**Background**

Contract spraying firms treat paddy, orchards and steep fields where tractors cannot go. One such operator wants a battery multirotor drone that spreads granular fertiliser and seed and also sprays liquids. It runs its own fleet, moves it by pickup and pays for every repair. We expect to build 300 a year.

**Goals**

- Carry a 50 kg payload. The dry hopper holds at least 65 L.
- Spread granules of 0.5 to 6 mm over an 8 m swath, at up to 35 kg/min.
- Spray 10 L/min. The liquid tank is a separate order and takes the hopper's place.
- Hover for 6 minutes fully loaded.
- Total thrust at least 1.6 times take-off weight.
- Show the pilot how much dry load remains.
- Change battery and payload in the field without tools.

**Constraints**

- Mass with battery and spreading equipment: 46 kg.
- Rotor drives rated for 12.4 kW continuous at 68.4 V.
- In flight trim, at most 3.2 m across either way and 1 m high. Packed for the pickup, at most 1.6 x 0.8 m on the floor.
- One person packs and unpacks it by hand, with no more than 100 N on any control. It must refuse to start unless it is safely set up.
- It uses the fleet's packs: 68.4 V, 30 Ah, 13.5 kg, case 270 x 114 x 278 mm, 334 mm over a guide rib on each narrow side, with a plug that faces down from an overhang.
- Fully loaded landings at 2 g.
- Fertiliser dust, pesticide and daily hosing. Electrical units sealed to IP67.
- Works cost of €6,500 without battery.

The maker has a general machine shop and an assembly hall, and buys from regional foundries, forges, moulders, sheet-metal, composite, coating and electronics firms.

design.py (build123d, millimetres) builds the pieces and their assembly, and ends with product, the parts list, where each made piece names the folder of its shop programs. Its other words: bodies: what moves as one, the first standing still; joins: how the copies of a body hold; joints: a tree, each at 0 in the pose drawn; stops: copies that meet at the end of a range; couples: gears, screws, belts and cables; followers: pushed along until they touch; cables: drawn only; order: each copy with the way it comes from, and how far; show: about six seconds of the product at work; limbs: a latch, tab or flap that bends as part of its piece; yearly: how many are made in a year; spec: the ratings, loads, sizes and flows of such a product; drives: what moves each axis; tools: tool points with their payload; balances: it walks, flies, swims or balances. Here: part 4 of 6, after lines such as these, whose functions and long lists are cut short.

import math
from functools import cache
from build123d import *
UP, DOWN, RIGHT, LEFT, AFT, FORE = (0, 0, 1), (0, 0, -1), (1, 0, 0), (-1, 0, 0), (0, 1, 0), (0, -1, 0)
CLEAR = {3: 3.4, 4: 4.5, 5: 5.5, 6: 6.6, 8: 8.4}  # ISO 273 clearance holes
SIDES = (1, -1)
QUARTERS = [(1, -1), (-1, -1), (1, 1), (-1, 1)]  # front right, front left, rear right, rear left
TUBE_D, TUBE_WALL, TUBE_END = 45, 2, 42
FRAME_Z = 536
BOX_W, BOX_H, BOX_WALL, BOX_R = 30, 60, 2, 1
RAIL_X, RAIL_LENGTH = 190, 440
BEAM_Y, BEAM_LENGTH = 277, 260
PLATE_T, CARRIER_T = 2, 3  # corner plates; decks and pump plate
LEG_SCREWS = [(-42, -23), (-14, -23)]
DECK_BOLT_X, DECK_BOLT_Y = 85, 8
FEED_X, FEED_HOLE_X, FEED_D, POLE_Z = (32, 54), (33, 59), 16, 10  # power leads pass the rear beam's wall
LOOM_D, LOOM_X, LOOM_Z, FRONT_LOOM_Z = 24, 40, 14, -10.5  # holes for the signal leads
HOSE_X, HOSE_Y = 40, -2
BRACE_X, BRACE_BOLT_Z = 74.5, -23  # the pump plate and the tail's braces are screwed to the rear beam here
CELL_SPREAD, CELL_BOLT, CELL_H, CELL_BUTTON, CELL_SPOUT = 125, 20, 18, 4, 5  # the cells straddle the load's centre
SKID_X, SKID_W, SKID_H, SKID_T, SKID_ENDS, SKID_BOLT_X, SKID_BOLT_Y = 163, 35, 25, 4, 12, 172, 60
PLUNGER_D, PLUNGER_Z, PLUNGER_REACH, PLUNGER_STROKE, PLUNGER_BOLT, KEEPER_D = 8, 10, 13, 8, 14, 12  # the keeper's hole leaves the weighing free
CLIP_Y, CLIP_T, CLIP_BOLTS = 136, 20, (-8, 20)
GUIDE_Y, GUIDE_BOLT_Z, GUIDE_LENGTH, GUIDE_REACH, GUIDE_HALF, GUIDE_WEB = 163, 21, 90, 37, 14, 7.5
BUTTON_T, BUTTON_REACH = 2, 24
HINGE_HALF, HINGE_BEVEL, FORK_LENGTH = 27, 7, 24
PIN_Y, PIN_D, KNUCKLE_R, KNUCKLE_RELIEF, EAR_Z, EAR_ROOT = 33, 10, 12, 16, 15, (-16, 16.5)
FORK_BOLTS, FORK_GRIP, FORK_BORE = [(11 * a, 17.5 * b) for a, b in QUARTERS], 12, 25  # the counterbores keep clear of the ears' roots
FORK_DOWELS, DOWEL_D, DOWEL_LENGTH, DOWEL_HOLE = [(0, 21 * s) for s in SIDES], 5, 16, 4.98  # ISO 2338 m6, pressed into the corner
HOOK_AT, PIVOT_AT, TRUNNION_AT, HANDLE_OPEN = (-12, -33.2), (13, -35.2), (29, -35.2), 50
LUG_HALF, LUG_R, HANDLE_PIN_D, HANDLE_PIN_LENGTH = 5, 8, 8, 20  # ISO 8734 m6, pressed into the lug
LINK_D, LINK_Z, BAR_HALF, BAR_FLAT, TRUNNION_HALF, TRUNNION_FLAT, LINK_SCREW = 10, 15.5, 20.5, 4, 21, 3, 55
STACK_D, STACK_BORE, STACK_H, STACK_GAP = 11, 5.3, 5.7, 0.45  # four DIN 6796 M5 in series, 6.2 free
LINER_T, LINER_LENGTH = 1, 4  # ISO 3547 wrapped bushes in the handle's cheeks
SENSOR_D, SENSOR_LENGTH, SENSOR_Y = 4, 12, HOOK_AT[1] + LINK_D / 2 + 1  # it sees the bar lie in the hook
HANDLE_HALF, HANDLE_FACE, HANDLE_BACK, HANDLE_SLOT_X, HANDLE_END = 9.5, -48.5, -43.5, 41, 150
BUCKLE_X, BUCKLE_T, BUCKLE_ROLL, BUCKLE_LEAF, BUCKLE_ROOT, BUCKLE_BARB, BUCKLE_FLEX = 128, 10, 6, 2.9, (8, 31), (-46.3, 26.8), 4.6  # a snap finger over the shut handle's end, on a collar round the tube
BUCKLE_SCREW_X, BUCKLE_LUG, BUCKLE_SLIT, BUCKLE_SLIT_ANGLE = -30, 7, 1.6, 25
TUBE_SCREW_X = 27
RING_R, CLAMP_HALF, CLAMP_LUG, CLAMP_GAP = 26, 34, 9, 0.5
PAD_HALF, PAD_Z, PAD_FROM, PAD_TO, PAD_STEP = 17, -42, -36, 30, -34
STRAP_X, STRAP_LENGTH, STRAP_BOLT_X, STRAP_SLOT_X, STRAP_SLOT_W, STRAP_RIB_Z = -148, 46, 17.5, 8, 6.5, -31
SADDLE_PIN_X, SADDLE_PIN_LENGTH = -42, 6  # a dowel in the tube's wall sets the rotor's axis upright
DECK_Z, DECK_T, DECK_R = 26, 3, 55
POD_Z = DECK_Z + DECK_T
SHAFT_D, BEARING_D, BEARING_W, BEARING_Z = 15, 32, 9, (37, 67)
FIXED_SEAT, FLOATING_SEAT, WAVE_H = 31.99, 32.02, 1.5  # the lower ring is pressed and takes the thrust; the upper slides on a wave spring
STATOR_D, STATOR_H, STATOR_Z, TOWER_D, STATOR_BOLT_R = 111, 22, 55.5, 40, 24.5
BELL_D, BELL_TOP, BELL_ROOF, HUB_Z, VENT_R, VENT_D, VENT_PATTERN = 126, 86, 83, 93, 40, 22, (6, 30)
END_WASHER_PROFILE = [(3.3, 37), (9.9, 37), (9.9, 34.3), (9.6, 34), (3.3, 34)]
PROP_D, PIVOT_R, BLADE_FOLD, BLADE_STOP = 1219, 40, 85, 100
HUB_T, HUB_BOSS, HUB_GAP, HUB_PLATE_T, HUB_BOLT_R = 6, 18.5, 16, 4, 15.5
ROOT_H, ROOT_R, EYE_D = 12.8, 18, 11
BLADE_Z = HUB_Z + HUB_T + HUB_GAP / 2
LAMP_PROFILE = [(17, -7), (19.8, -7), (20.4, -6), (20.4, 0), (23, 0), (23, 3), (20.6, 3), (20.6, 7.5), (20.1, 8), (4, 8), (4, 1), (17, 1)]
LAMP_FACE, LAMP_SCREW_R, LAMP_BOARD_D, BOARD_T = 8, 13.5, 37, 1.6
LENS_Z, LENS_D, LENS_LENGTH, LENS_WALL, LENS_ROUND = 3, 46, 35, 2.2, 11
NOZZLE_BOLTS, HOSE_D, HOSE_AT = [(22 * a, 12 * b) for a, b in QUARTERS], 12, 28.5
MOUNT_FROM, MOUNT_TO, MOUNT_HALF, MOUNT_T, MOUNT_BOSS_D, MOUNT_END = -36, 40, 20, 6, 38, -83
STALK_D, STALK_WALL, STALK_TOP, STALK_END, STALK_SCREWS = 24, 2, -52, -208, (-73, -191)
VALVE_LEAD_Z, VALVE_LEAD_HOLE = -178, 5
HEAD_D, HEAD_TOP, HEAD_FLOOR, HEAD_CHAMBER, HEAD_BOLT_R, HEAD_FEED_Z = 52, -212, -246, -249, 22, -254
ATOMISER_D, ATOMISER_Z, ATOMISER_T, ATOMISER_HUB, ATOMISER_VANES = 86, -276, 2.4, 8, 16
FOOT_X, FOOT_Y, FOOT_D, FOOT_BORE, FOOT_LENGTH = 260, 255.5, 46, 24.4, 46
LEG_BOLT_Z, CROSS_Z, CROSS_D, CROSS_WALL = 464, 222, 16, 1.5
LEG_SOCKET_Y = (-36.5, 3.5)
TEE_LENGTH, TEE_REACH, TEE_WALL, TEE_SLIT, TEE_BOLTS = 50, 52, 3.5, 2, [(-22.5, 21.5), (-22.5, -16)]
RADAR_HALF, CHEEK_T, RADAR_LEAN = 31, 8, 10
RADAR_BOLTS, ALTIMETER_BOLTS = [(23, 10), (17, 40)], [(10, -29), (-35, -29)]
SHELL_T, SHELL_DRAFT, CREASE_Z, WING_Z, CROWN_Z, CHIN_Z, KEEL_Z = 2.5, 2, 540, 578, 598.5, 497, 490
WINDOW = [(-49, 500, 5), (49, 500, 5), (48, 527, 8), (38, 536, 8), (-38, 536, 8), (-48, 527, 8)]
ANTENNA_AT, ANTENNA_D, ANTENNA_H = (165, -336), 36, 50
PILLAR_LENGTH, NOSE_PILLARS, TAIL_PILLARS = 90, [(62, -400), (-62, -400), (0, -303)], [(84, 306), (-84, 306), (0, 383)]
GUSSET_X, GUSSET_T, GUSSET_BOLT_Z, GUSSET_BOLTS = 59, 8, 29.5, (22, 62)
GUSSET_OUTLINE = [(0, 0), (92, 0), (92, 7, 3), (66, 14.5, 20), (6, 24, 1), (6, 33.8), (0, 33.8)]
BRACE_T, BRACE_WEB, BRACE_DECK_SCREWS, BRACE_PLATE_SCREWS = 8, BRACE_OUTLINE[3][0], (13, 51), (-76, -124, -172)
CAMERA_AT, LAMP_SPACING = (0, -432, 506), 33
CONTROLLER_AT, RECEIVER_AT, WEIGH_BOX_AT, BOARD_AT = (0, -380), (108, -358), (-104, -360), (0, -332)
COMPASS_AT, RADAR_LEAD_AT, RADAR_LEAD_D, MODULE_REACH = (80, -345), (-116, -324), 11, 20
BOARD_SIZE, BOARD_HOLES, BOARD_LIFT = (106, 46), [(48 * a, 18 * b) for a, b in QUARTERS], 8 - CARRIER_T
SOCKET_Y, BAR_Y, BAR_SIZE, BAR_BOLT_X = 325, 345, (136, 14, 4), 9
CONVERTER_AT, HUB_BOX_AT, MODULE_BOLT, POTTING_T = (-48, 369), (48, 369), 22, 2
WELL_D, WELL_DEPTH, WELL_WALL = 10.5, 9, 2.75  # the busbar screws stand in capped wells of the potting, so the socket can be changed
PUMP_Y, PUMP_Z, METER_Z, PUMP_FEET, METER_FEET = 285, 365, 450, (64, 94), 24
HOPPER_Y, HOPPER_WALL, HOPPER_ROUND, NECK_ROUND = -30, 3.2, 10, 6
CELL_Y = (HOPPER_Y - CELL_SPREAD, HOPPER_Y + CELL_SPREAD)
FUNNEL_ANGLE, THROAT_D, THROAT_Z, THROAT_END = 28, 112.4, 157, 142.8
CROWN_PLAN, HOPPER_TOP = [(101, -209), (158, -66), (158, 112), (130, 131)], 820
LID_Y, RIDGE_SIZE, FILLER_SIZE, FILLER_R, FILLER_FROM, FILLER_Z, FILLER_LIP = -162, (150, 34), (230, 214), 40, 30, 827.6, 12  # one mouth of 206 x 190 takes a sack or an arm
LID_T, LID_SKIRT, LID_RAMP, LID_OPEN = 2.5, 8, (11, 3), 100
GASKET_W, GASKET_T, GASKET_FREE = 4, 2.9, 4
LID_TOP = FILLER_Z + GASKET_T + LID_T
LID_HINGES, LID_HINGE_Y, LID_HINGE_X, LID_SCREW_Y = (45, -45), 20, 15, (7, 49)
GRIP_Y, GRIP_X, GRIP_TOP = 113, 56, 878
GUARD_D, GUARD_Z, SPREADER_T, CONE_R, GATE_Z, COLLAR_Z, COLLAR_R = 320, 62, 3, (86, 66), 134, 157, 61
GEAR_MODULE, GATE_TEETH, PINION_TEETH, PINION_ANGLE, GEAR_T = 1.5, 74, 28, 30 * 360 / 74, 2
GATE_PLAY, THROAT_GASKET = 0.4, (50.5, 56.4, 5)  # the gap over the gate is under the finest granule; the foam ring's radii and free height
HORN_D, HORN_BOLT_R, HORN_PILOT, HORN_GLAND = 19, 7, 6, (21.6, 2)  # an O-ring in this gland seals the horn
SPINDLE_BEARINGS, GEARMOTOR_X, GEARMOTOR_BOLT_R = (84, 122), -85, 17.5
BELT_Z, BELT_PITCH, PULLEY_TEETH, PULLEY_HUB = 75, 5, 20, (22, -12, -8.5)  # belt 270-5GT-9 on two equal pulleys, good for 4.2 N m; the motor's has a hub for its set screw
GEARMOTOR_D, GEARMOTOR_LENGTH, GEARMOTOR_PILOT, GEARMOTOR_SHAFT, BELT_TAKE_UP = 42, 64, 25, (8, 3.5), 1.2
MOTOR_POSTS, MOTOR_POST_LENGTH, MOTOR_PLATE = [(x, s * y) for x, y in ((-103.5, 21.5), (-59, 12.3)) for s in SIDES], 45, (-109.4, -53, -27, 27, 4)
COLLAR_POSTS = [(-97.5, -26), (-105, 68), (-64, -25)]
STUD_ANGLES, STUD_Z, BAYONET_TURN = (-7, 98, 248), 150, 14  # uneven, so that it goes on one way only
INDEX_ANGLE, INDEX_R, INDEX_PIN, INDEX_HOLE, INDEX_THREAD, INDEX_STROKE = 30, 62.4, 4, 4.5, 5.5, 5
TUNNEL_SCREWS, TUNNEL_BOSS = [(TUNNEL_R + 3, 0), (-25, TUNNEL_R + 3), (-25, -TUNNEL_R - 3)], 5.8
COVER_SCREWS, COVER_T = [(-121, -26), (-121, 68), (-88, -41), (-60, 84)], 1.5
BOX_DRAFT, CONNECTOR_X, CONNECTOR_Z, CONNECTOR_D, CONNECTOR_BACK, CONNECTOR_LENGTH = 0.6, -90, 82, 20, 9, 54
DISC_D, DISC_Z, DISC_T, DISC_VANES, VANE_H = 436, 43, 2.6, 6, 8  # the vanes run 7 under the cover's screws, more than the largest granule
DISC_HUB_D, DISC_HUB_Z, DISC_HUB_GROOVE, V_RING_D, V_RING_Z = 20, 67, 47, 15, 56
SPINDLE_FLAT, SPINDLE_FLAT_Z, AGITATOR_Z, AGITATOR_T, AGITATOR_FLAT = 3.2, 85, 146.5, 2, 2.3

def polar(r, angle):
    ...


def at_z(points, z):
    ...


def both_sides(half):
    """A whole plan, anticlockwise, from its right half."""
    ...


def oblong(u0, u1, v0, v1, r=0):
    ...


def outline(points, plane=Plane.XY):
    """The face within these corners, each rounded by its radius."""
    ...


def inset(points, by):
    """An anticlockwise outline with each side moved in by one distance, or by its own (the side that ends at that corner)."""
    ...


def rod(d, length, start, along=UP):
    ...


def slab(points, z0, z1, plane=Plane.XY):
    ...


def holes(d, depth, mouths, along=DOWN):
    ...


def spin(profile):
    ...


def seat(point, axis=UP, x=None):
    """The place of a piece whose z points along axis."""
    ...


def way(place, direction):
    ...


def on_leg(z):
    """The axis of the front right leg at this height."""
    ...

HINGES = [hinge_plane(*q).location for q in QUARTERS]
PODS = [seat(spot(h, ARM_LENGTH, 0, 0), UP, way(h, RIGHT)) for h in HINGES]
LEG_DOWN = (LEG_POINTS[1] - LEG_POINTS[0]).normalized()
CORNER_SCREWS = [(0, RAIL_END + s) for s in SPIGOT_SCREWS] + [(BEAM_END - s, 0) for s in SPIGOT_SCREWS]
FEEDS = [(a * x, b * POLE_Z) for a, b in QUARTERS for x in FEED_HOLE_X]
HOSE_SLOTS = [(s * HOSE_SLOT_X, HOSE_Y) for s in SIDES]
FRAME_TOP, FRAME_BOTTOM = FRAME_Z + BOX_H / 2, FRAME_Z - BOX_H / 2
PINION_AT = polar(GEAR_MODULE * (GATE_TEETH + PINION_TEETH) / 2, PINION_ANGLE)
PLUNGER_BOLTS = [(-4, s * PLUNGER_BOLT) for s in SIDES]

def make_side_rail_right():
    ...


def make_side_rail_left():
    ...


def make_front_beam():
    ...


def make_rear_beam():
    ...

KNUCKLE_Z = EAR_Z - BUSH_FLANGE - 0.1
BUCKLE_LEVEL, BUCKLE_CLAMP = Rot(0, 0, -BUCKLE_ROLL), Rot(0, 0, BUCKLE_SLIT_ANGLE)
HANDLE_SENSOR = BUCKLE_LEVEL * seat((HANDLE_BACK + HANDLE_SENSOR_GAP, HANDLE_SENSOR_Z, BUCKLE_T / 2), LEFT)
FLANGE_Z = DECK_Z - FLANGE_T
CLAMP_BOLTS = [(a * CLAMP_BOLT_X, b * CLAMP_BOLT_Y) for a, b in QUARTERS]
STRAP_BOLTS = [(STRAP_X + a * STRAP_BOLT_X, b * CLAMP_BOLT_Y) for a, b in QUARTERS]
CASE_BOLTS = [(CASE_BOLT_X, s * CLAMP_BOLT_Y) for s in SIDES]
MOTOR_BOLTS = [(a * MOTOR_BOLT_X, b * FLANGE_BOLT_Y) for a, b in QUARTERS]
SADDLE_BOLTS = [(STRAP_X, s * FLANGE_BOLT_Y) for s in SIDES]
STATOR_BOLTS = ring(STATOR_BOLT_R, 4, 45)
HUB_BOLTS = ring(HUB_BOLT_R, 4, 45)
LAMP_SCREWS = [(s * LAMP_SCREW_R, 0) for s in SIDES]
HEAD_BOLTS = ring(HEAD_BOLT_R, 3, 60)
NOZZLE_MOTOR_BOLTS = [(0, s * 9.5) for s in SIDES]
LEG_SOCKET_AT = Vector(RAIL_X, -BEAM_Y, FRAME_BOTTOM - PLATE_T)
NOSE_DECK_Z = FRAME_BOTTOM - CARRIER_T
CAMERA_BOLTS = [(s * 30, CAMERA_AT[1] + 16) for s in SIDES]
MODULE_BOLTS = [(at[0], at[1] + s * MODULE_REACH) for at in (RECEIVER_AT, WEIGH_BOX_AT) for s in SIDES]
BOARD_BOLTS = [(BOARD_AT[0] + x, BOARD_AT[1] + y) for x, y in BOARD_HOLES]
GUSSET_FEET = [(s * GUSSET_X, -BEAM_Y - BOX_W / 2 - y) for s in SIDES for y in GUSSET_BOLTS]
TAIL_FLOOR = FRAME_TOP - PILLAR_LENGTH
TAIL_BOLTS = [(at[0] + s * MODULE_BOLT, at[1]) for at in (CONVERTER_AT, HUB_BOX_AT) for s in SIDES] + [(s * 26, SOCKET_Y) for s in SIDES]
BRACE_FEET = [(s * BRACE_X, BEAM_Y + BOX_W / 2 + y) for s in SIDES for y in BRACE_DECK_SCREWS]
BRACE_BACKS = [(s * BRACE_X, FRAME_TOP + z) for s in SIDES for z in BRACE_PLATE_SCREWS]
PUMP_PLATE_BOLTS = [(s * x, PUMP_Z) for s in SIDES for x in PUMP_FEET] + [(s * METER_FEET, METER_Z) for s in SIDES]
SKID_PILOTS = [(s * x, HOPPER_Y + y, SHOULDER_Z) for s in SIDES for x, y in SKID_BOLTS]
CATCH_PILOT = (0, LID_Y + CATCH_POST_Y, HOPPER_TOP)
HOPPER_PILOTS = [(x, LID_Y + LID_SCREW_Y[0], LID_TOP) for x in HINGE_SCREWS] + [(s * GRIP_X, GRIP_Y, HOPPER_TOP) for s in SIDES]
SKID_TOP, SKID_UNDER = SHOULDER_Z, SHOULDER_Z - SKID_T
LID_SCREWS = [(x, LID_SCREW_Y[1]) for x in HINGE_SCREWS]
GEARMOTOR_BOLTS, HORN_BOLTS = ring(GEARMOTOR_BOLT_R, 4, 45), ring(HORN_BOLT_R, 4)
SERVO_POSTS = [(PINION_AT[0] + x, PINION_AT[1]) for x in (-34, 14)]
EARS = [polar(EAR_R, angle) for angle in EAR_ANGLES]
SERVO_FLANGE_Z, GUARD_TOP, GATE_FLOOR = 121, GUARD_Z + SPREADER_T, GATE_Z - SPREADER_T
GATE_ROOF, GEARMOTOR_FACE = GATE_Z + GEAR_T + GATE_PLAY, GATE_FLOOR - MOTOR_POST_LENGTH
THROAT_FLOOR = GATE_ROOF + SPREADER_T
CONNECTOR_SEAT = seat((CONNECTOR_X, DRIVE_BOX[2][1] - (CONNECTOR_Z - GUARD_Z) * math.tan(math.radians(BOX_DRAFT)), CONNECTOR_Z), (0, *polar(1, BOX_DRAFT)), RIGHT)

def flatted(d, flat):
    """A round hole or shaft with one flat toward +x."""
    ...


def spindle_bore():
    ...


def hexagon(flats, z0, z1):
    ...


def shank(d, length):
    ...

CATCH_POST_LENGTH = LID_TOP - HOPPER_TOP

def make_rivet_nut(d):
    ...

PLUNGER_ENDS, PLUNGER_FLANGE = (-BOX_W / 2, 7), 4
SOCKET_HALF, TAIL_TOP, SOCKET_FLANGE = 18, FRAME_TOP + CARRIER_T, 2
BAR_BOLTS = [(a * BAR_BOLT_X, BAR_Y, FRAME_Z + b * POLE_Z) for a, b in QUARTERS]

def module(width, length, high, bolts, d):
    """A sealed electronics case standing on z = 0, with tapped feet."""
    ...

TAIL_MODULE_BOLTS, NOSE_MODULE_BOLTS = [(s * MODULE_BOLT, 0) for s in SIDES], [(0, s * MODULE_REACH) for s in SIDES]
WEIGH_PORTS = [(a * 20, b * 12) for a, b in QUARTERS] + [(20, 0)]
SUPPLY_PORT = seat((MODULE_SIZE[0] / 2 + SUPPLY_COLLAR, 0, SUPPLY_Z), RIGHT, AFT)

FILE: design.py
@cache
def make_damping_pad():
    with BuildPart() as pad:
        add(slab(oblong(-30, 30, -20, 20, 3), 0, 3))
    return pad.part


@cache
def make_receiver():
    return module(34, 52, 16, NOSE_MODULE_BOLTS, 3)

@cache
def make_weighing_box():
    with BuildPart() as box:
        add(module(40, 52, 20, NOSE_MODULE_BOLTS, 3))
        add([rod(8, 6, (x, y, 11), (x, 0, 0)) for x, y in WEIGH_PORTS])
    return box.part


@cache
def make_compass():
    with BuildPart() as puck:
        spin([(0, 12), (23, 12, 5), (23, 0), *shank(4, 8)])
    return puck.part


@cache
def make_antenna():
    with BuildPart() as antenna:
        spin([(0, ANTENNA_H), (ANTENNA_D / 2 - 1.5, ANTENNA_H, 2), (ANTENNA_D / 2, 0), *shank(12, 11)])
    return antenna.part


CAMERA_FACE = Pos(0, -4, 9) * Rot(103, 0, 0)  # z looks ahead and a little down
CAMERA_TAPS = [(x, y - CAMERA_AT[1]) for x, y in CAMERA_BOLTS]


@cache
def make_camera_body():
    with BuildPart() as camera:
        add(slab(inset([(x, z - CAMERA_AT[2], r) for x, z, r in WINDOW], 0.8), -24, 12, Plane.XZ))
        add(slab(oblong(-60, 60, 6, 30), -8, 0), mode=Mode.SUBTRACT)
        split(bisect_by=Plane(CAMERA_FACE), keep=Keep.BOTTOM)
        holes(3, 9, at_z(CAMERA_TAPS, 0), UP)
    return camera.part


@cache
def make_camera_lens():
    with BuildPart() as lens:
        spin([(0, 0), (9, 0), (9, 3), (7.5, 4), (5.5, 2.5), (0, 3.5)])
    return lens.part


@cache
def make_head_lamp():
    with BuildPart() as lamp:
        spin([(0, 0), (7, 0), (6.5, 2, 1.5), (0, 2.6)])
    return lamp.part


def radar_case(side_view, bolts):
    with BuildPart() as radar:
        extrude(outline(side_view), RADAR_HALF, both=True)
        for s in SIDES:
            holes(4, 9, at_z(bolts, s * RADAR_HALF), (0, 0, -s))
    return radar.part


@cache
def make_obstacle_radar():
    back, up = polar(67, 90 + RADAR_LEAN), polar(23, RADAR_LEAN)
    return radar_case([(15, 1, 3), (15 + up[0], 1 + up[1], 3), (15 + up[0] + back[0], 1 + up[1] + back[1], 3), (15 + back[0], 1 + back[1], 3)], RADAR_BOLTS)


@cache
def make_height_radar():
    return radar_case(oblong(-46, 22, -39, -21, 3), ALTIMETER_BOLTS)


PUMP_TAPS = [(x, s * 23, 0) for x in PUMP_FEET for s in SIDES]


@cache
def make_pump_case():
    with BuildPart() as pump:
        ribs = [p for x in range(58, 98, 6) for p in ((x, 19), (x + 1, 21), (x + 3, 21), (x + 4, 19))]
        revolve(outline([(16, 8), (16, 15), (26, 15), (26, 22.5), (54, 22.5), (54, 19), *ribs, (104, 19, 4), (104, 0), (60, 0), (60, 3.05), (48, 3.05), (48, 19), (31, 19), (31, 8)]), Axis.X)
        add([slab(oblong(x - 5, x + 5, -23, 23), -5, 5) for x in PUMP_FEET])
        add(rod(18, 15, (HOSE_X, 0, 20)))
        holes(8, 20, [(HOSE_X, 0, 35)])
        for x, y, z in PUMP_TAPS:
            holes(4, 8, [(x, y, z)], (0, -y, 0))
    return pump.part


@cache
def make_pump_impeller():
    with BuildPart() as impeller:
        add([rod(35, 2, (45, 0, 0), RIGHT), rod(6, 22, (37, 0, 0), RIGHT)])
        add([Rot(60 * k, 0, 0) * slab(oblong(34, 45, 7, 17), -0.8, 0.8) for k in range(6)])
    return impeller.part


@cache
def make_pump_tee():
    with BuildPart() as tee:
        add([rod(32, 30, (-15, 0, 0), RIGHT), rod(26, 34, (0, 0, 0), DOWN), Pos(0, 0, -48) * hexagon(32, 0, 16)])
        add([rod(42, 14, (s * 12, 0, 0), (s, 0, 0)) for s in SIDES])
        holes(16, 60, [(-30, 0, 0)], RIGHT)
        holes(16, 48, [(0, 0, 0)])
        for s in SIDES:
            holes(30, 11, [(s * 26, 0, 0)], (-s, 0, 0))
    return tee.part


METER_PORTS = (PUMP_Y, BEAM_Y + HOSE_Y)
PLATE_FACE = BEAM_Y - BOX_W / 2


@cache
def make_flow_meter():
    with BuildPart() as meter:
        add(slab(oblong(-54, 54, PLATE_FACE, PLATE_FACE + 33, 5), -18, 18))
        for s in SIDES:
            add([rod(18, 28, (s * HOSE_X, y, 0), along) for y, along in zip(METER_PORTS, (DOWN, UP))])
            holes(8, 32, [(s * HOSE_X, METER_PORTS[0], 4)])
            holes(8, 32, [(s * HOSE_X, METER_PORTS[1], -4)], UP)
            holes(7, METER_PORTS[0] - METER_PORTS[1], [(s * HOSE_X, METER_PORTS[1], 0)], AFT)
        holes(4, 8, [(s * METER_FEET, PLATE_FACE, 0) for s in SIDES], AFT)
    return meter.part


@cache
def make_nozzle_motor():
    with BuildPart() as motor:
        spin([(0, 32), (18, 32), (18, 0), (15.8, 0), (15.8, 1.15), (13.7, 1.15), (13.7, 0), (4.05, 0), (4.05, 24), (0, 24)])
        holes(3, 7, at_z(NOZZLE_MOTOR_BOLTS, 0), UP)
    return motor.part


NOZZLE_SHOULDER, NOZZLE_THREAD = ATOMISER_Z + ATOMISER_HUB - HEAD_FLOOR, 15.5


@cache
def make_nozzle_rotor():
    shoulder, end = NOZZLE_SHOULDER, NOZZLE_SHOULDER - NOZZLE_THREAD
    with BuildPart() as shaft:
        spin([(0, 23.9), (4, 23.9), (4, shoulder), (2.5, shoulder), (2.5, end), (0, end)])
        add(slab(oblong(2, 4, -4, 4), end, shoulder), mode=Mode.SUBTRACT)
    return shaft.part


ELBOW_REACH, ELBOW_TOP, VALVE_STEM, VALVE_BORE = 9, 24, 12, 6
VALVE_AT = (HEAD_D / 2 + ELBOW_REACH, 0, HEAD_FEED_Z + ELBOW_TOP)
COIL_D, COIL_Z, VALVE_LENGTH = 22, (38, 68), 80


@cache
def make_nozzle_elbow():
    with BuildPart() as elbow:
        add([rod(8, 8, (0, 0, 0), LEFT), rod(12, ELBOW_REACH, (0, 0, 0), RIGHT), rod(14, 16, (ELBOW_REACH, 0, -7)), rod(17, ELBOW_TOP - 9, (ELBOW_REACH, 0, 9))])
        holes(6, 8 + ELBOW_REACH, [(-8, 0, 0)], RIGHT)
        holes(8, ELBOW_TOP + 4, [(ELBOW_REACH, 0, ELBOW_TOP)])
        holes(HOSE_D, VALVE_STEM, [(ELBOW_REACH, 0, ELBOW_TOP)])
    return elbow.part


@cache
def make_nozzle_valve():
    """Shut without current, so that a stopped pump neither drips nor siphons. Open, it holds back no pressure: the tank's head drives the air out through the nozzle and floods the pump."""
    r, x, (low, high) = HOSE_D / 2, HOSE_AT - VALVE_AT[0], COIL_Z
    with BuildPart() as valve:
        spin([(0, -VALVE_STEM), (r - 0.5, -VALVE_STEM), (r, 0.5 - VALVE_STEM), (r, 0), (7.5, 0), (8.5, 2), (8.5, low + 6, 3), (0, low + 6)])
        add([rod(COIL_D, high - low, (x, 0, low)), rod(16, VALVE_LENGTH - high, (x, 0, high))])
        holes(VALVE_BORE, VALVE_STEM + low + 4, [(0, 0, -VALVE_STEM)], UP)
        holes(VALVE_BORE, -x, [(0, 0, low + 4)], LEFT)
        holes(8, VALVE_LENGTH - low - 1, [(x, 0, VALVE_LENGTH)])
    return valve.part


@cache
def make_spreader_socket():
    with BuildPart() as socket:
        add([rod(CONNECTOR_D, CONNECTOR_BACK + 14, (0, 0, -CONNECTOR_BACK)), hexagon(25, 0, 3.5)])
    return socket.part


@cache
def make_spreader_plug():
    r = CONNECTOR_D / 2
    with BuildPart() as plug:
        spin([(r, 4), (r + 3, 4), (r + 3, 19), (r, 21), (r, 42), (6, CONNECTOR_LENGTH), (0, CONNECTOR_LENGTH), (0, 14), (r, 14)])
    return plug.part


@cache
def make_index_body():
    with BuildPart() as body:
        add([hexagon(10, 0, 4), rod(8, INDEX_THREAD + 6, (0, 0, -INDEX_THREAD))])
        holes(INDEX_PIN + 0.1, INDEX_THREAD + 6, [(0, 0, 6)])
    return body.part


@cache
def make_index_pin():
    r, tip = INDEX_PIN / 2, THROAT_D / 2 - HOPPER_WALL - INDEX_R
    with BuildPart() as pin:
        spin([(0, tip), (r, tip, 0.6), (r, 6), (4.5, 6), (4.5, 9), (8, 11, 1), (8, 15, 2), (0, 15)])
    return pin.part


@cache
def make_gearmotor():
    r, top, z, bore = GEARMOTOR_D / 2, GEARMOTOR_FACE + GEARMOTOR_LENGTH, GEARMOTOR_FACE, GEARMOTOR_SHAFT[0] / 2 + 0.05
    with BuildPart() as motor:
        spin([(0, top), (r, top, 2), (r, z), (GEARMOTOR_PILOT / 2, z), (GEARMOTOR_PILOT / 2, z - 2), (bore, z - 2), (bore, 100), (0, 100)])
        holes(3, 7, at_z(GEARMOTOR_BOLTS, z), UP)
    return motor.part


@cache
def make_gearmotor_shaft():
    (d, flat), end = GEARMOTOR_SHAFT, BELT_Z + PULLEY_HUB[1] + 0.5
    with BuildPart() as shaft:
        add(rod(d, 99.9 - end, (0, 0, end)))
        add(slab(oblong(flat, d, -d, d), end, GEARMOTOR_FACE - 3), mode=Mode.SUBTRACT)
    return shaft.part


PULLEY_R = PULLEY_TEETH * BELT_PITCH / (2 * math.pi) - 0.57


@cache
def make_spindle_pulley():
    r, low, top = PULLEY_R, DISC_HUB_Z - BELT_Z, SPINDLE_BEARINGS[0] - BELT_Z
    with BuildPart() as wheel:
        spin([(0, low), (7.5, low), (7.5, -6), (r + 2.4, -6), (r + 2.4, -5), (r, -5), (r, 5), (r + 2.4, 5), (r + 2.4, 6), (6, 6), (6, top), (0, top)])
        extrude(spindle_bore(), 10, both=True, mode=Mode.SUBTRACT)
    return wheel.part


@cache
def make_motor_pulley():
    """It has no flanges, so the belt slides on."""
    (hub, low, screw), (d, flat) = PULLEY_HUB, GEARMOTOR_SHAFT
    with BuildPart() as wheel:
        spin([(0, low), (hub / 2, low), (hub / 2, -5), (PULLEY_R, -5), (PULLEY_R, 5.5), (0, 5.5)])
        extrude(flatted(d + 0.04, flat + 0.02), -low, both=True, mode=Mode.SUBTRACT)
        holes(4, hub / 2, [(0, 0, screw)], RIGHT)
    return wheel.part


@cache
def make_drive_belt():
    with BuildPart() as belt:
        with BuildSketch(), Locations((GEARMOTOR_X / 2, 0)):
            SlotCenterToCenter(-GEARMOTOR_X, 2 * (PULLEY_R + 1.9))
            SlotCenterToCenter(-GEARMOTOR_X, 2 * PULLEY_R, mode=Mode.SUBTRACT)
        extrude(amount=4.5, both=True)
    return belt.part


@cache
def make_servo_case():
    with BuildPart() as servo:
        add(slab(oblong(-30, 10, -10, 10, 1.5), 94, GATE_FLOOR - 1))
        add(slab(oblong(-37, 17, -9, 9, 1.5), SERVO_FLANGE_Z - 2.5, SERVO_FLANGE_Z))
        holes(8.1, 8, [(0, 0, GATE_FLOOR - 1)])
        holes(3.2, 3, [(x - PINION_AT[0], 0, SERVO_FLANGE_Z) for x, _ in SERVO_POSTS])
    return servo.part


PINION_Z, HORN_T = GATE_Z + GATE_PLAY / 2, 3.8


@cache
def make_servo_output():
    with BuildPart() as output:
        add(rod(8, PINION_Z - GATE_FLOOR + 8.9, (0, 0, PINION_Z), DOWN))
        add([rod(HORN_D, HORN_T, (0, 0, PINION_Z), DOWN), rod(HORN_PILOT, GEAR_T, (0, 0, PINION_Z))])
        holes(3, HORN_T, at_z(HORN_BOLTS, PINION_Z))
    return output.part


def hinge_leaf(reach, screws, hole, knuckles):
    """One leaf of the lid's torque hinge, with the pin along x."""
    with BuildPart() as leaf:
        add(slab(oblong(-22, 22, math.copysign(4.5, reach), reach, 1), -4, -2))
        for x0, x1 in knuckles:
            add([rod(8, x1 - x0, (x0, 0, 0), RIGHT), slab(oblong(x0, x1, 0, math.copysign(5, reach)), -4, -2)])
        holes(hole, 2, [(s * LID_HINGE_X, screws, -2) for s in SIDES])
    return leaf.part


@cache
def make_hinge_base():
    return hinge_leaf(0.5 - LID_HINGE_Y, LID_SCREW_Y[0] - LID_HINGE_Y, CLEAR[4], [(-22, -10), (10, 22)])


@cache
def make_hinge_flap():
    return hinge_leaf(LID_SCREW_Y[1] + 6 - LID_HINGE_Y, LID_SCREW_Y[1] - LID_HINGE_Y, 3.8, [(-10, 10)])


@cache
def make_hopper_handle():
    high = GRIP_TOP - HOPPER_TOP
    outer, inner = [(GRIP_X + 8, 0), (GRIP_X + 8, 3), (GRIP_X - 7, 3), (GRIP_X - 11, high, 14)], [(GRIP_X - 16, 0), (GRIP_X - 19, high - 10, 7)]
    with BuildPart() as handle:
        extrude(outline(both_sides(outer) + both_sides(inner)[::-1], Plane.XZ), 7, both=True)
        holes(CLEAR[4], 3, [(s * GRIP_X, 0, 3) for s in SIDES])
    return handle.part


# ---------------------------------------------------------------- where each copy stands

FLIP = Rot(180, 0, 0)
HOME = Location()
ENDS = [Rot(0, 0, 180), HOME]  # front, rear
SPREADER = Pos(0, HOPPER_Y, 0)
NOZZLES = PODS[2:]
CORNERS = [Pos(sx * RAIL_X, sy * BEAM_Y, FRAME_Z) * (FLIP if sy > 0 else HOME) for sx, sy in QUARTERS]
PINS = [h * Pos(0, PIN_Y, 0) * (HOME if way(h, UP).Z > 0 else FLIP) for h in HINGES]
HUBS = [pod * Rot(0, 0, 90) for pod in PODS]
BLADES = [hub * Rot(0, 0, turn) * Pos(PIVOT_R, 0, BLADE_Z) for hub in HUBS for turn in (0, 180)]
LAMPS = [pod * seat((TUBE_END, 0, 0), RIGHT, AFT) for pod in PODS]
CLIPS = [seat((sx * (RAIL_X + BOX_W / 2), -sy * CLIP_Y, FRAME_Z), (0, sx * sy, 0), (sx, 0, 0)) * Pos(0, 0, -CLIP_T / 2) for sx, sy in QUARTERS]
CELLS = [Pos(s * RAIL_X, y, FRAME_TOP) * Rot(0, 0, 90 - 90 * s) for y in CELL_Y for s in SIDES]
GUIDES = [Pos(s * (RAIL_X - BOX_W / 2), GUIDE_Y, FRAME_Z) * Rot(0, 0, 90 + 90 * s) for s in SIDES]
PLUNGERS = [Pos(s * RAIL_X, y, FRAME_TOP) * Rot(0, 0, 90 - 90 * s) for y in (HOPPER_Y, GUIDE_Y) for s in SIDES]
SKIDS = [SPREADER * end for end in reversed(ENDS)]
LINK_ANGLE = math.degrees(math.atan2(TRUNNION_AT[1] - HOOK_AT[1], TRUNNION_AT[0] - HOOK_AT[0]))
LINKS = [h * Pos(*TRUNNION_AT) * Rot(0, 0, LINK_ANGLE) for h in HINGES]
BARS = [h * Pos(*HOOK_AT) * Rot(0, 0, LINK_ANGLE) for h in HINGES]
BUCKLES = [h * seat((BUCKLE_X + BUCKLE_T * (k % 2), 0, 0), (RIGHT, LEFT)[k % 2], AFT) * Rot(0, 0, BUCKLE_ROLL) for k, h in enumerate(HINGES)]
GUSSETS = [seat((s * GUSSET_X + GUSSET_T / 2, -BEAM_Y - BOX_W / 2, FRAME_BOTTOM), LEFT, FORE) for s in SIDES]
BRACES = [seat((s * BRACE_X - BRACE_T / 2, BEAM_Y + BOX_W / 2, FRAME_TOP), RIGHT, AFT) for s in SIDES]
TAIL_MODULES = [Pos(*at, FRAME_TOP) * FLIP * end for at, end in zip((CONVERTER_AT, HUB_BOX_AT), ENDS)]
CROSSES = [end * seat((0, -on_leg(CROSS_Z).Y, CROSS_Z), RIGHT, AFT) for end in ENDS]
LID = Pos(0, LID_Y, 0)
LID_PINS = [LID * Pos(x, LID_HINGE_Y, LID_TOP + 4) for x in LID_HINGES]
BUTTON = Pos(CATCH_PILOT) * Pos(0, 0, CATCH_POST_LENGTH) * Rot(0, 0, -90)
PUMPS = [Pos(0, PUMP_Y, PUMP_Z) * Rot(0, 0, 90 - 90 * s) for s in SIDES]
PLUGS = [seat((s * x, BAR_Y, FRAME_Z), FORE, RIGHT) for x in FEED_X for s in SIDES]
CAMERA = Pos(CAMERA_AT)
PINION = SPREADER * Pos(*PINION_AT, 0)
PINION_CLOCK = Rot(0, 0, PINION_ANGLE + 180 + 180 / PINION_TEETH)
GEARMOTOR = SPREADER * Pos(GEARMOTOR_X, 0, 0)
STUDS = [SPREADER * Rot(0, 0, angle) * seat((THROAT_D / 2 - 0.1, 0, STUD_Z), RIGHT) for angle in STUD_ANGLES]
INDEX = SPREADER * Rot(0, 0, INDEX_ANGLE) * seat((INDEX_R, 0, STUD_Z), RIGHT, AFT)
INLET = SPREADER * CONNECTOR_SEAT


def corner_of(point, sx, sy):
    """A point given at the front right, in another quarter."""
    return Vector(sx * point[0], -sy * point[1], point[2])


def tee_place(sx, sy):
    up = corner_of(tuple(-LEG_DOWN), sx, sy)
    out = (Vector(sx, 0, 0) - up * up.dot(Vector(sx, 0, 0))).normalized()
    return seat(corner_of(tuple(on_leg(CROSS_Z)), sx, sy), out.cross(up), out)


def on(frames, points, axis=UP):
    """One place for each point in each frame, its z along axis."""
    return [frame * seat(point, axis) for frame in (frames if isinstance(frames, list) else [frames]) for point in points]


def in_quarters(points, axis=UP):
    return [seat(corner_of(p, *q), corner_of(axis, *q)) for q in QUARTERS for p in points]


def from_corner(points, z):
    return [(RAIL_X + x, y - BEAM_Y, z) for x, y in points]


TEES = [tee_place(*q) for q in QUARTERS]
LEG_BOLT = on_leg(LEG_BOLT_Z)
TEE_HALF = TEE_SLIT / 2 + TEE_WALL
CELL_BOLTS = [(0, s * CELL_BOLT) for s in SIDES]
DECK_BOLTS = [(s * DECK_BOLT_X, BEAM_Y + DECK_BOLT_Y) for s in SIDES]
PUMP_BOLTS = [(s * BRACE_X, FRAME_Z + BRACE_BOLT_Z) for s in SIDES]
PLATE_TOP, PLATE_BOTTOM = FRAME_TOP + PLATE_T, FRAME_BOTTOM - PLATE_T
HUB_TOP = HUB_Z + HUB_T + HUB_GAP

PLACES = {
    "Side rail right": [Pos(RAIL_X, 0, FRAME_Z)],
    "Side rail left": [Pos(-RAIL_X, 0, FRAME_Z)],
    "Front beam": [ENDS[0] * Pos(0, BEAM_Y, FRAME_Z)],
    "Rear beam": [Pos(0, BEAM_Y, FRAME_Z)],
    "Rail nut": [p for cell, plunger in zip(CELLS, PLUNGERS) for p in on(cell, at_z(CELL_BOLTS, 0)) + on(plunger, at_z(PLUNGER_BOLTS, 0))],
    "Gusset nut": on(GUSSETS, [(0, GUSSET_BOLT_Z, GUSSET_T / 2)], RIGHT),
    "Brace nut": on(BRACES, [(0, BRACE_BOLT_Z - BOX_H / 2, BRACE_T / 2)], RIGHT),
    "Beam nut": on(ENDS[0], at_z(DECK_BOLTS, FRAME_BOTTOM), DOWN) + on(HOME, at_z(DECK_BOLTS, FRAME_TOP)) + on(HOME, [(x, PLATE_FACE, z) for x, z in PUMP_BOLTS], FORE),
    "Grommet": on(HOME, [(x, BEAM_Y + BOX_W / 2, FRAME_Z + z) for x, z in FEEDS], AFT),
    "Loom grommet": on(ENDS[0], [(s * LOOM_X, BEAM_Y + BOX_W / 2, FRAME_Z + FRONT_LOOM_Z) for s in SIDES], AFT) + on(HOME, [(0, BEAM_Y + BOX_W / 2, FRAME_Z + LOOM_Z)], AFT),
    "Hose grommet": [seat((x, BEAM_Y + y, FRAME_BOTTOM), DOWN, RIGHT) for x, y in HOSE_SLOTS],
    "Corner right": CORNERS[0::2],
    "Corner left": CORNERS[1::2],
    "Corner plate": [Pos(sx * RAIL_X, sy * BEAM_Y, z) * Rot(90 + 90 * sy, 90 - 90 * sx, 0) * Pos(0, 0, -PLATE_T / 2) for z in (PLATE_TOP - 1, PLATE_BOTTOM + 1) for sx, sy in QUARTERS],
    "Spigot screw": in_quarters(from_corner(CORNER_SCREWS, PLATE_TOP)) + in_quarters(from_corner(CORNER_SCREWS, PLATE_BOTTOM), DOWN),
    "Arm clip": CLIPS,
    "Clip screw": on(CLIPS, [(-BOX_WALL, z, CLIP_T / 2) for z in CLIP_BOLTS], LEFT),
    "Load cell": CELLS,
    "Cell screw": on(CELLS, at_z(CELL_BOLTS, 5)),
    "Battery guide": GUIDES,
    "Guide screw": on(GUIDES, [(-BOX_WALL, 0, s * GUIDE_BOLT_Z) for s in SIDES], LEFT),
    "Plunger body": PLUNGERS,
    "Plunger pin": [plunger * Pos(0, 0, PLUNGER_Z) for plunger in PLUNGERS],
    "Plunger screw": on(PLUNGERS, at_z(PLUNGER_BOLTS, PLUNGER_FLANGE)),
    "Battery": [HOME],

    "Leg loop": [HOME, ENDS[0]],
    "Leg socket right": [end * Pos(LEG_SOCKET_AT) for end in (HOME, ENDS[0])],
    "Leg socket left": [end * Pos(corner_of(tuple(LEG_SOCKET_AT), -1, -1)) for end in (HOME, ENDS[0])],
    "Leg screw": in_quarters(from_corner(LEG_SCREWS, PLATE_TOP)),
    "Leg bolt": in_quarters([(LEG_BOLT.X, LEG_SOCKET_Y[0] - BEAM_Y, LEG_BOLT_Z)], FORE),
    "Leg nut": in_quarters([(LEG_BOLT.X, LEG_SOCKET_Y[1] - BEAM_Y, LEG_BOLT_Z)], AFT),
    "Foot sleeve": in_quarters([(FOOT_X, -FOOT_Y, FOOT_D / 2)], FORE),
    "Tee clamp": TEES,
    "Tee screw": on(TEES, at_z(TEE_BOLTS, TEE_HALF)),
    "Tee nut": on(TEES, at_z(TEE_BOLTS, -TEE_HALF), DOWN),
    "Cross tube": CROSSES,
    **{name: [cross * Pos(0, 0, z) for z in (RADAR_HALF, -RADAR_HALF - CHEEK_T)] for name, cross in zip(("Front cheek", "Rear cheek"), CROSSES)},
    "Cheek screw": on(CROSSES, [(-CROSS_D / 2 - 6, 0, s * (RADAR_HALF + CHEEK_T / 2)) for s in SIDES], LEFT),
    "Obstacle radar": CROSSES,
    "Height radar": CROSSES[:1],
    "Radar screw": [p for cross, bolts in zip(CROSSES, (RADAR_BOLTS + ALTIMETER_BOLTS, RADAR_BOLTS)) for s in SIDES for p in on(cross, at_z(bolts, s * (RADAR_HALF + CHEEK_T)), (0, 0, s))],

    "Hinge fork": HINGES,
    "Fork screw": on(HINGES, [(FORK_GRIP - FORK_LENGTH, y, z) for y, z in FORK_BOLTS], RIGHT),
    "Fork dowel": on(HINGES, [(-FORK_LENGTH - DOWEL_LENGTH / 2, y, z) for y, z in FORK_DOWELS], RIGHT),
    "Lock sensor": on(HINGES, [(HOOK_AT[0], SENSOR_Y, 0)], FORE),
    "Hinge pin": on(PINS, [(0, 0, HINGE_HALF)]),
    "Hinge washer": on(PINS, [(0, 0, -HINGE_HALF)], DOWN),
    "Hinge nut": on(PINS, [(0, 0, -HINGE_HALF - 1.6)], DOWN),
    "Tube socket": HINGES,
    "Hinge bush": [h * seat((0, PIN_Y, s * KNUCKLE_Z), (0, 0, s)) for h in HINGES for s in SIDES],
    "Tube screw": [h * seat((TUBE_SCREW_X, 0, s * HINGE_HALF), (0, 0, s)) for h in HINGES for s in SIDES],
    "Lock handle right": HINGES[0::2],
    "Lock handle left": HINGES[1::2],
    "Handle pin": on(HINGES, [(*PIVOT_AT, -HANDLE_PIN_LENGTH / 2)]),
    **{name: [h * seat((*at, s * (HANDLE_HALF - LINER_LENGTH)), (0, 0, s)) for h in HINGES for s in SIDES] for name, at in (("Pivot bush", PIVOT_AT), ("Trunnion bush", TRUNNION_AT))},
    "Lock trunnion": LINKS,
    "Lock bar": BARS,
    "Link spring": on(LINKS, [(TRUNNION_FLAT, 0, s * LINK_Z) for s in SIDES], RIGHT),
    "Link screw": on(LINKS, [(TRUNNION_FLAT + STACK_H, 0, s * LINK_Z) for s in SIDES], RIGHT),
    "Link nut": [bar * seat((BAR_FLAT, 0, s * LINK_Z), RIGHT, UP) for bar in BARS for s in SIDES],
    "Lock buckle": BUCKLES,
    "Buckle screw": on([buckle * BUCKLE_CLAMP for buckle in BUCKLES], [(BUCKLE_SCREW_X, -BUCKLE_LUG, BUCKLE_T / 2)], FORE),
    "Handle sensor": [buckle * HANDLE_SENSOR for buckle in BUCKLES],
    "Arm tube right": PODS[0::2],
    "Arm tube left": PODS[1::2],

    **{name: PODS for name in ("Motor saddle", "Motor cap", "Strap saddle", "Pod strap", "Pod deck", "Controller housing", "Speed controller", "Motor base", "Stator", "Motor bell", "Magnet ring", "Motor shaft", "Shaft spacer", "Bearing tube", "End washer", "Phase gland")},
    "Saddle pin": on(PODS, [(SADDLE_PIN_X, 0, DECK_Z - SADDLE_PIN_LENGTH)]),
    "Wave spring": on(PODS, [(0, 0, BEARING_Z[1] - WAVE_H)]),
    "Lead bush": on(PODS, [(STRAP_X, 0, POD_Z)]),
    "Clamp screw": on(PODS, at_z(CLAMP_BOLTS, -CLAMP_LUG), DOWN),
    "Strap screw": on(PODS, at_z(STRAP_BOLTS, -CLAMP_LUG), DOWN),
    "Housing screw": on(PODS, at_z(CASE_BOLTS, DECK_Z), DOWN),
    "Saddle screw": on(PODS, at_z(MOTOR_BOLTS + SADDLE_BOLTS, FLANGE_Z), DOWN),
    "Stator screw": on(PODS, at_z(STATOR_BOLTS, STATOR_Z + 3)),
    "Motor bearing outer": on(PODS, [(0, 0, z) for z in BEARING_Z]),
    "Motor bearing inner": on(PODS, [(0, 0, z) for z in BEARING_Z]),
    "Shaft screw": on(PODS, [(0, 0, END_WASHER_PROFILE[-1][1])], DOWN),
    "Propeller hub": [hub * Pos(0, 0, HUB_Z) for hub in HUBS],
    "Hub plate": [hub * Pos(0, 0, HUB_TOP) for hub in HUBS],
    "Hub screw": on(HUBS, at_z(HUB_BOLTS, HUB_TOP + HUB_PLATE_T)),
    **{name: BLADES[:2] + BLADES[6:] for name in ("Blade CCW", "Blade core CCW")},
    **{name: BLADES[2:6] for name in ("Blade CW", "Blade core CW")},
    "Blade tang": BLADES,
    "Blade bush": BLADES,
    "Blade washer": on(BLADES, [(0, 0, -HUB_GAP / 2), (0, 0, ROOT_H / 2)]),
    "Blade bolt": on(BLADES, [(0, 0, HUB_GAP / 2 + HUB_PLATE_T)]),
    "Nut washer": on(BLADES, [(0, 0, HUB_Z - BLADE_Z)], DOWN),
    "Blade nut": on(BLADES, [(0, 0, HUB_Z - BLADE_Z - 1.6)], DOWN),
    "Lamp base": LAMPS,
    "Lamp bush": on(LAMPS, [(0, 0, LAMP_PROFILE[-1][1])], DOWN),
    "Lamp board": [lamp * Pos(0, 0, LAMP_FACE) for lamp in LAMPS],
    "Lamp screw": on(LAMPS, at_z(LAMP_SCREWS, LAMP_FACE + BOARD_T)),
    "Lamp lens": [lamp * Pos(0, 0, LENS_Z) for lamp in LAMPS],

    **{name: NOZZLES for name in ("Nozzle mount", "Nozzle stalk", "Nozzle cap", "Nozzle housing")},
    "Mount screw": on(NOZZLES, at_z(NOZZLE_BOLTS, PAD_Z - MOUNT_T), DOWN),
    "Hose bush": on(NOZZLES, [(HOSE_AT, 0, PAD_Z - MOUNT_T)], DOWN),
    "Nozzle bush": on(NOZZLES, [(0, 0, STALK_TOP)], DOWN),
    "Stalk screw": on(NOZZLES, [(0, MOUNT_BOSS_D / 2, STALK_SCREWS[0])], AFT),
    "Stalk end screw": on(NOZZLES, [(0, 16, STALK_SCREWS[1])], AFT),
    "Head screw": on(NOZZLES, at_z(HEAD_BOLTS, HEAD_TOP + 6)),
    "Nozzle motor": [n * Pos(0, 0, HEAD_FLOOR) for n in NOZZLES],
    "Nozzle rotor": [n * Pos(0, 0, HEAD_FLOOR) for n in NOZZLES],
    "Nozzle seal": on(NOZZLES, [(0, 0, HEAD_FLOOR + 0.58)]),
    "Nozzle motor screw": on(NOZZLES, at_z(NOZZLE_MOTOR_BOLTS, HEAD_FLOOR - 3), DOWN),
    "Atomiser disc": [n * Pos(0, 0, ATOMISER_Z) for n in NOZZLES],
    "Atomiser nut": on(NOZZLES, [(0, 0, ATOMISER_Z)], DOWN),
    "Nozzle elbow": [n * Pos(HEAD_D / 2, 0, HEAD_FEED_Z) for n in NOZZLES],
    "Nozzle valve": [n * Pos(VALVE_AT) for n in NOZZLES],

    "Valve bush": on(NOZZLES, [(STALK_D / 2, 0, VALVE_LEAD_Z)], RIGHT),

    "Nose deck": [Pos(0, 0, NOSE_DECK_Z)],
    "Deck grommet": [Pos(*RADAR_LEAD_AT, FRAME_BOTTOM)],
    "Nose gusset": GUSSETS,
    "Gusset screw": on(HOME, at_z(GUSSET_FEET, NOSE_DECK_Z), DOWN),
    "Gusset bolt": on(GUSSETS, [(GUSSET_OUTLINE[-2][0], GUSSET_BOLT_Z, GUSSET_T / 2)], RIGHT),
    "Tail deck": [Pos(0, 0, FRAME_TOP)],
    "Deck screw": on(ENDS[0], at_z(DECK_BOLTS, NOSE_DECK_Z), DOWN) + on(HOME, at_z(DECK_BOLTS, TAIL_TOP)),
    "Tail brace": BRACES,
    "Brace screw": on(HOME, at_z(BRACE_FEET, TAIL_TOP)) + on(HOME, [(x, PLATE_FACE - CARRIER_T, z) for x, z in BRACE_BACKS], FORE),
    "Brace bolt": on(BRACES, [(BRACE_WEB, BRACE_BOLT_Z - BOX_H / 2, BRACE_T / 2)], RIGHT),
    **{name: [HOME] for name in ("Nose cover", "Nose tray", "Tail tub", "Battery socket", "Busbar potting", "Hopper")},
    "Pillar": on(HOME, at_z([*NOSE_PILLARS, COMPASS_AT], FRAME_BOTTOM) + at_z(TAIL_PILLARS, TAIL_FLOOR)),
    "Tray screw": on(HOME, at_z(NOSE_PILLARS, NOSE_DECK_Z - SHELL_T), DOWN),
    "Cover screw": on(HOME, at_z(NOSE_PILLARS, CROWN_Z)),
    "Mast screw": on(HOME, [(*COMPASS_AT, NOSE_DECK_Z)], DOWN),
    "Tub screw": on(HOME, at_z(TAIL_PILLARS, TAIL_FLOOR - SHELL_T), DOWN),
    "Tail screw": on(HOME, at_z(TAIL_PILLARS + TAIL_BOLTS[:4], TAIL_TOP)),
    "Compass": [Pos(*COMPASS_AT, FRAME_BOTTOM + PILLAR_LENGTH)],
    "Antenna": on(HOME, [(s * ANTENNA_AT[0], ANTENNA_AT[1], WING_Z) for s in SIDES]),
    "Antenna nut": on(HOME, [(s * ANTENNA_AT[0], ANTENNA_AT[1], WING_Z - SHELL_T) for s in SIDES], DOWN),
    "Camera body": [CAMERA],
    "Camera lens": [CAMERA * CAMERA_FACE],
    "Head lamp": on(CAMERA * CAMERA_FACE, [(s * LAMP_SPACING, 0, 0) for s in SIDES]),
    "Damping pad": [Pos(*CONTROLLER_AT, FRAME_BOTTOM)],
    "Flight controller": [Pos(*CONTROLLER_AT, FRAME_BOTTOM + 3)],
    "Receiver": [Pos(*RECEIVER_AT, FRAME_BOTTOM)],
    "Weighing box": [Pos(*WEIGH_BOX_AT, FRAME_BOTTOM)],
    "Module screw": on(HOME, at_z(CAMERA_BOLTS + MODULE_BOLTS, NOSE_DECK_Z), DOWN),
    "Board standoff": on(HOME, at_z(BOARD_BOLTS, NOSE_DECK_Z)),
    "Adapter board": [Pos(*BOARD_AT, FRAME_BOTTOM + BOARD_LIFT)],
    "Board screw": on(HOME, at_z(BOARD_BOLTS, FRAME_BOTTOM + BOARD_LIFT + BOARD_T)),
    "Socket screw": on(HOME, at_z(TAIL_BOLTS[4:], TAIL_TOP + SOCKET_FLANGE)),
    "Socket nut": on(HOME, at_z(TAIL_BOLTS[4:], FRAME_TOP), DOWN),
    "Busbar": [seat((0, BAR_Y, FRAME_Z + s * POLE_Z), AFT, RIGHT) for s in SIDES],
    "Busbar screw": on(Pos(0, BAR_SIZE[2], 0), BAR_BOLTS, AFT),
    "Terminal cap": on(Pos(0, BAR_SIZE[2] + WELL_DEPTH, 0), BAR_BOLTS, AFT),
    "Power socket": PLUGS,
    **{name: [plug * Pos(0, s * POLE_Z, 0) for plug in PLUGS] for name, s in zip(("Power plug", "Return plug"), SIDES)},
    "Converter": TAIL_MODULES[:1],
    "Payload driver": TAIL_MODULES[1:],
    "Supply plug": [case * SUPPLY_PORT for case in TAIL_MODULES],

    "Pump plate": [seat((0, PLATE_FACE, 0), FORE, RIGHT)],
    "Plate screw": on(HOME, [(x, PLATE_FACE - CARRIER_T, z) for x, z in PUMP_BOLTS], FORE),
    "Pump screw": on(HOME, [(x, PLATE_FACE - CARRIER_T, z) for x, z in PUMP_PLATE_BOLTS], FORE),
    "Pump case": PUMPS,
    "Pump impeller": PUMPS,
    "Pump tee": PUMPS[:1],
    "Flow meter": [Pos(0, 0, METER_Z)],

    "Hopper lid": [LID],
    "Lid gasket": [LID * Pos(0, 0, LID_TOP - LID_T - GASKET_FREE)],
    "Hinge base": LID_PINS,
    "Hinge flap": LID_PINS,
    "Lid screw": on(LID, at_z(LID_SCREWS, LID_TOP + 2)),
    "Turn button": [BUTTON],
    "Button washer": on(BUTTON, [(0, 0, BUTTON_T)]),
    "Button screw": on(BUTTON, [(0, 0, BUTTON_T + 0.6)]),
    "Hopper handle": [Pos(0, GRIP_Y, HOPPER_TOP)],
    "Hopper skid": SKIDS,
    "Hopper foot": on(CELLS, [(-CELL_BUTTON, 0, SKID_UNDER - FRAME_TOP)]),
    "Skid screw": on(Pos(0, 0, -SKID_T), SKID_PILOTS, DOWN),
    "Catch nut": [Pos(CATCH_PILOT)],
    "Catch post": [Pos(CATCH_PILOT)],
    "Hopper nut": on(HOME, HOPPER_PILOTS) + on(HOME, SKID_PILOTS, DOWN) + STUDS,
    "Hopper screw": on(Pos(0, 0, 2), HOPPER_PILOTS[:4]) + on(Pos(0, 0, 3), HOPPER_PILOTS[4:]),

    **{name: [SPREADER] for name in ("Spreader housing", "Spreader collar", "Spreader spindle", "Distance tube", "Spreading disc", "Disc hub")},
    "Throat gasket": [SPREADER * Pos(0, 0, THROAT_FLOOR)],
    "Throat screw": [stud * Pos(0, 0, 0.1) for stud in STUDS],
    "Index body": [INDEX],
    "Index pin": [INDEX],
    "Collar screw": on(SPREADER, at_z(COLLAR_POSTS, GATE_FLOOR), DOWN) + on(SPREADER, at_z(EARS, GATE_Z + 2.5)),
    "Metering gate": [SPREADER * Pos(0, 0, GATE_Z)],
    "Gate pinion": [PINION * Pos(0, 0, PINION_Z) * PINION_CLOCK],
    "Pinion screw": on(PINION * PINION_CLOCK, at_z(HORN_BOLTS, PINION_Z + GEAR_T)),
    "Servo case": [PINION],
    "Servo output": [PINION * PINION_CLOCK],
    "Horn seal": [PINION * Pos(0, 0, GATE_Z - HORN_GLAND[1] + 0.75)],
    "Servo screw": on(SPREADER, at_z(SERVO_POSTS, SERVO_FLANGE_Z - 2.5), DOWN),
    "Gearmotor": [GEARMOTOR],
    "Gearmotor shaft": [GEARMOTOR],
    "Motor plate": [SPREADER * Pos(0, 0, GEARMOTOR_FACE - CARRIER_T)],
    "Gearmotor screw": on(GEARMOTOR, at_z(GEARMOTOR_BOLTS, GEARMOTOR_FACE - CARRIER_T), DOWN),
    "Motor post": on(SPREADER, at_z(MOTOR_POSTS, GEARMOTOR_FACE)),
    "Post screw": on(SPREADER, at_z(MOTOR_POSTS, GATE_Z)) + on(SPREADER, at_z(MOTOR_POSTS, GEARMOTOR_FACE - CARRIER_T), DOWN),
    "Motor pulley": [GEARMOTOR * Pos(0, 0, BELT_Z)],
    "Pulley screw": on(GEARMOTOR, [(GEARMOTOR_SHAFT[1] + 6, 0, BELT_Z + PULLEY_HUB[2])], RIGHT),
    "Spindle pulley": [SPREADER * Pos(0, 0, BELT_Z)],
    "Drive belt": [SPREADER * Pos(0, 0, BELT_Z)],
    "Spindle bearing outer": on(SPREADER, [(0, 0, z) for z in SPINDLE_BEARINGS]),
    "Spindle bearing inner": on(SPREADER, [(0, 0, z) for z in SPINDLE_BEARINGS]),
    "Lip seal": on(SPREADER, [(0, 0, SPINDLE_BEARINGS[1] + 9)]),
    "Agitator": [SPREADER * Pos(0, 0, AGITATOR_Z)],
    "Agitator nut": on(SPREADER, [(0, 0, AGITATOR_Z + AGITATOR_T)]),
    "Disc washer": on(SPREADER, [(0, 0, DISC_Z)], DOWN),
    "Disc nut": on(SPREADER, [(0, 0, DISC_Z - 1.6)], DOWN),
    "Belt cover": [SPREADER * Pos(0, 0, GUARD_Z - COVER_T)],
    "Cover gasket": [SPREADER * Pos(0, 0, GUARD_Z)],
    "Belt cover screw": on(SPREADER, at_z(COVER_SCREWS + TUNNEL_SCREWS, GUARD_Z - COVER_T), DOWN),
    "V-ring": [SPREADER * Pos(0, 0, V_RING_Z)],
    "Spreader socket": [INLET],
    "Spreader plug": [INLET],
    "Panel nut": [INLET * Pos(0, 0, -SPREADER_T) * FLIP],
}

if __name__ == "__main__":
    assembly = Compound(children=[
        *[at * make_side_rail_right() for at in PLACES["Side rail right"]],  # Side rail right
        *[at * make_side_rail_left() for at in PLACES["Side rail left"]],  # Side rail left
        *[at * make_front_beam() for at in PLACES["Front beam"]],  # Front beam
        *[at * make_rear_beam() for at in PLACES["Rear beam"]],  # Rear beam
        *[at * make_rivet_nut(4) for at in PLACES["Rail nut"]],  # Rail nut
        *[at * make_rivet_nut(4) for at in PLACES["Gusset nut"]],  # Gusset nut
        *[at * make_rivet_nut(4) for at in PLACES["Brace nut"]],  # Brace nut
        *[at * make_rivet_nut(5) for at in PLACES["Beam nut"]],  # Beam nut
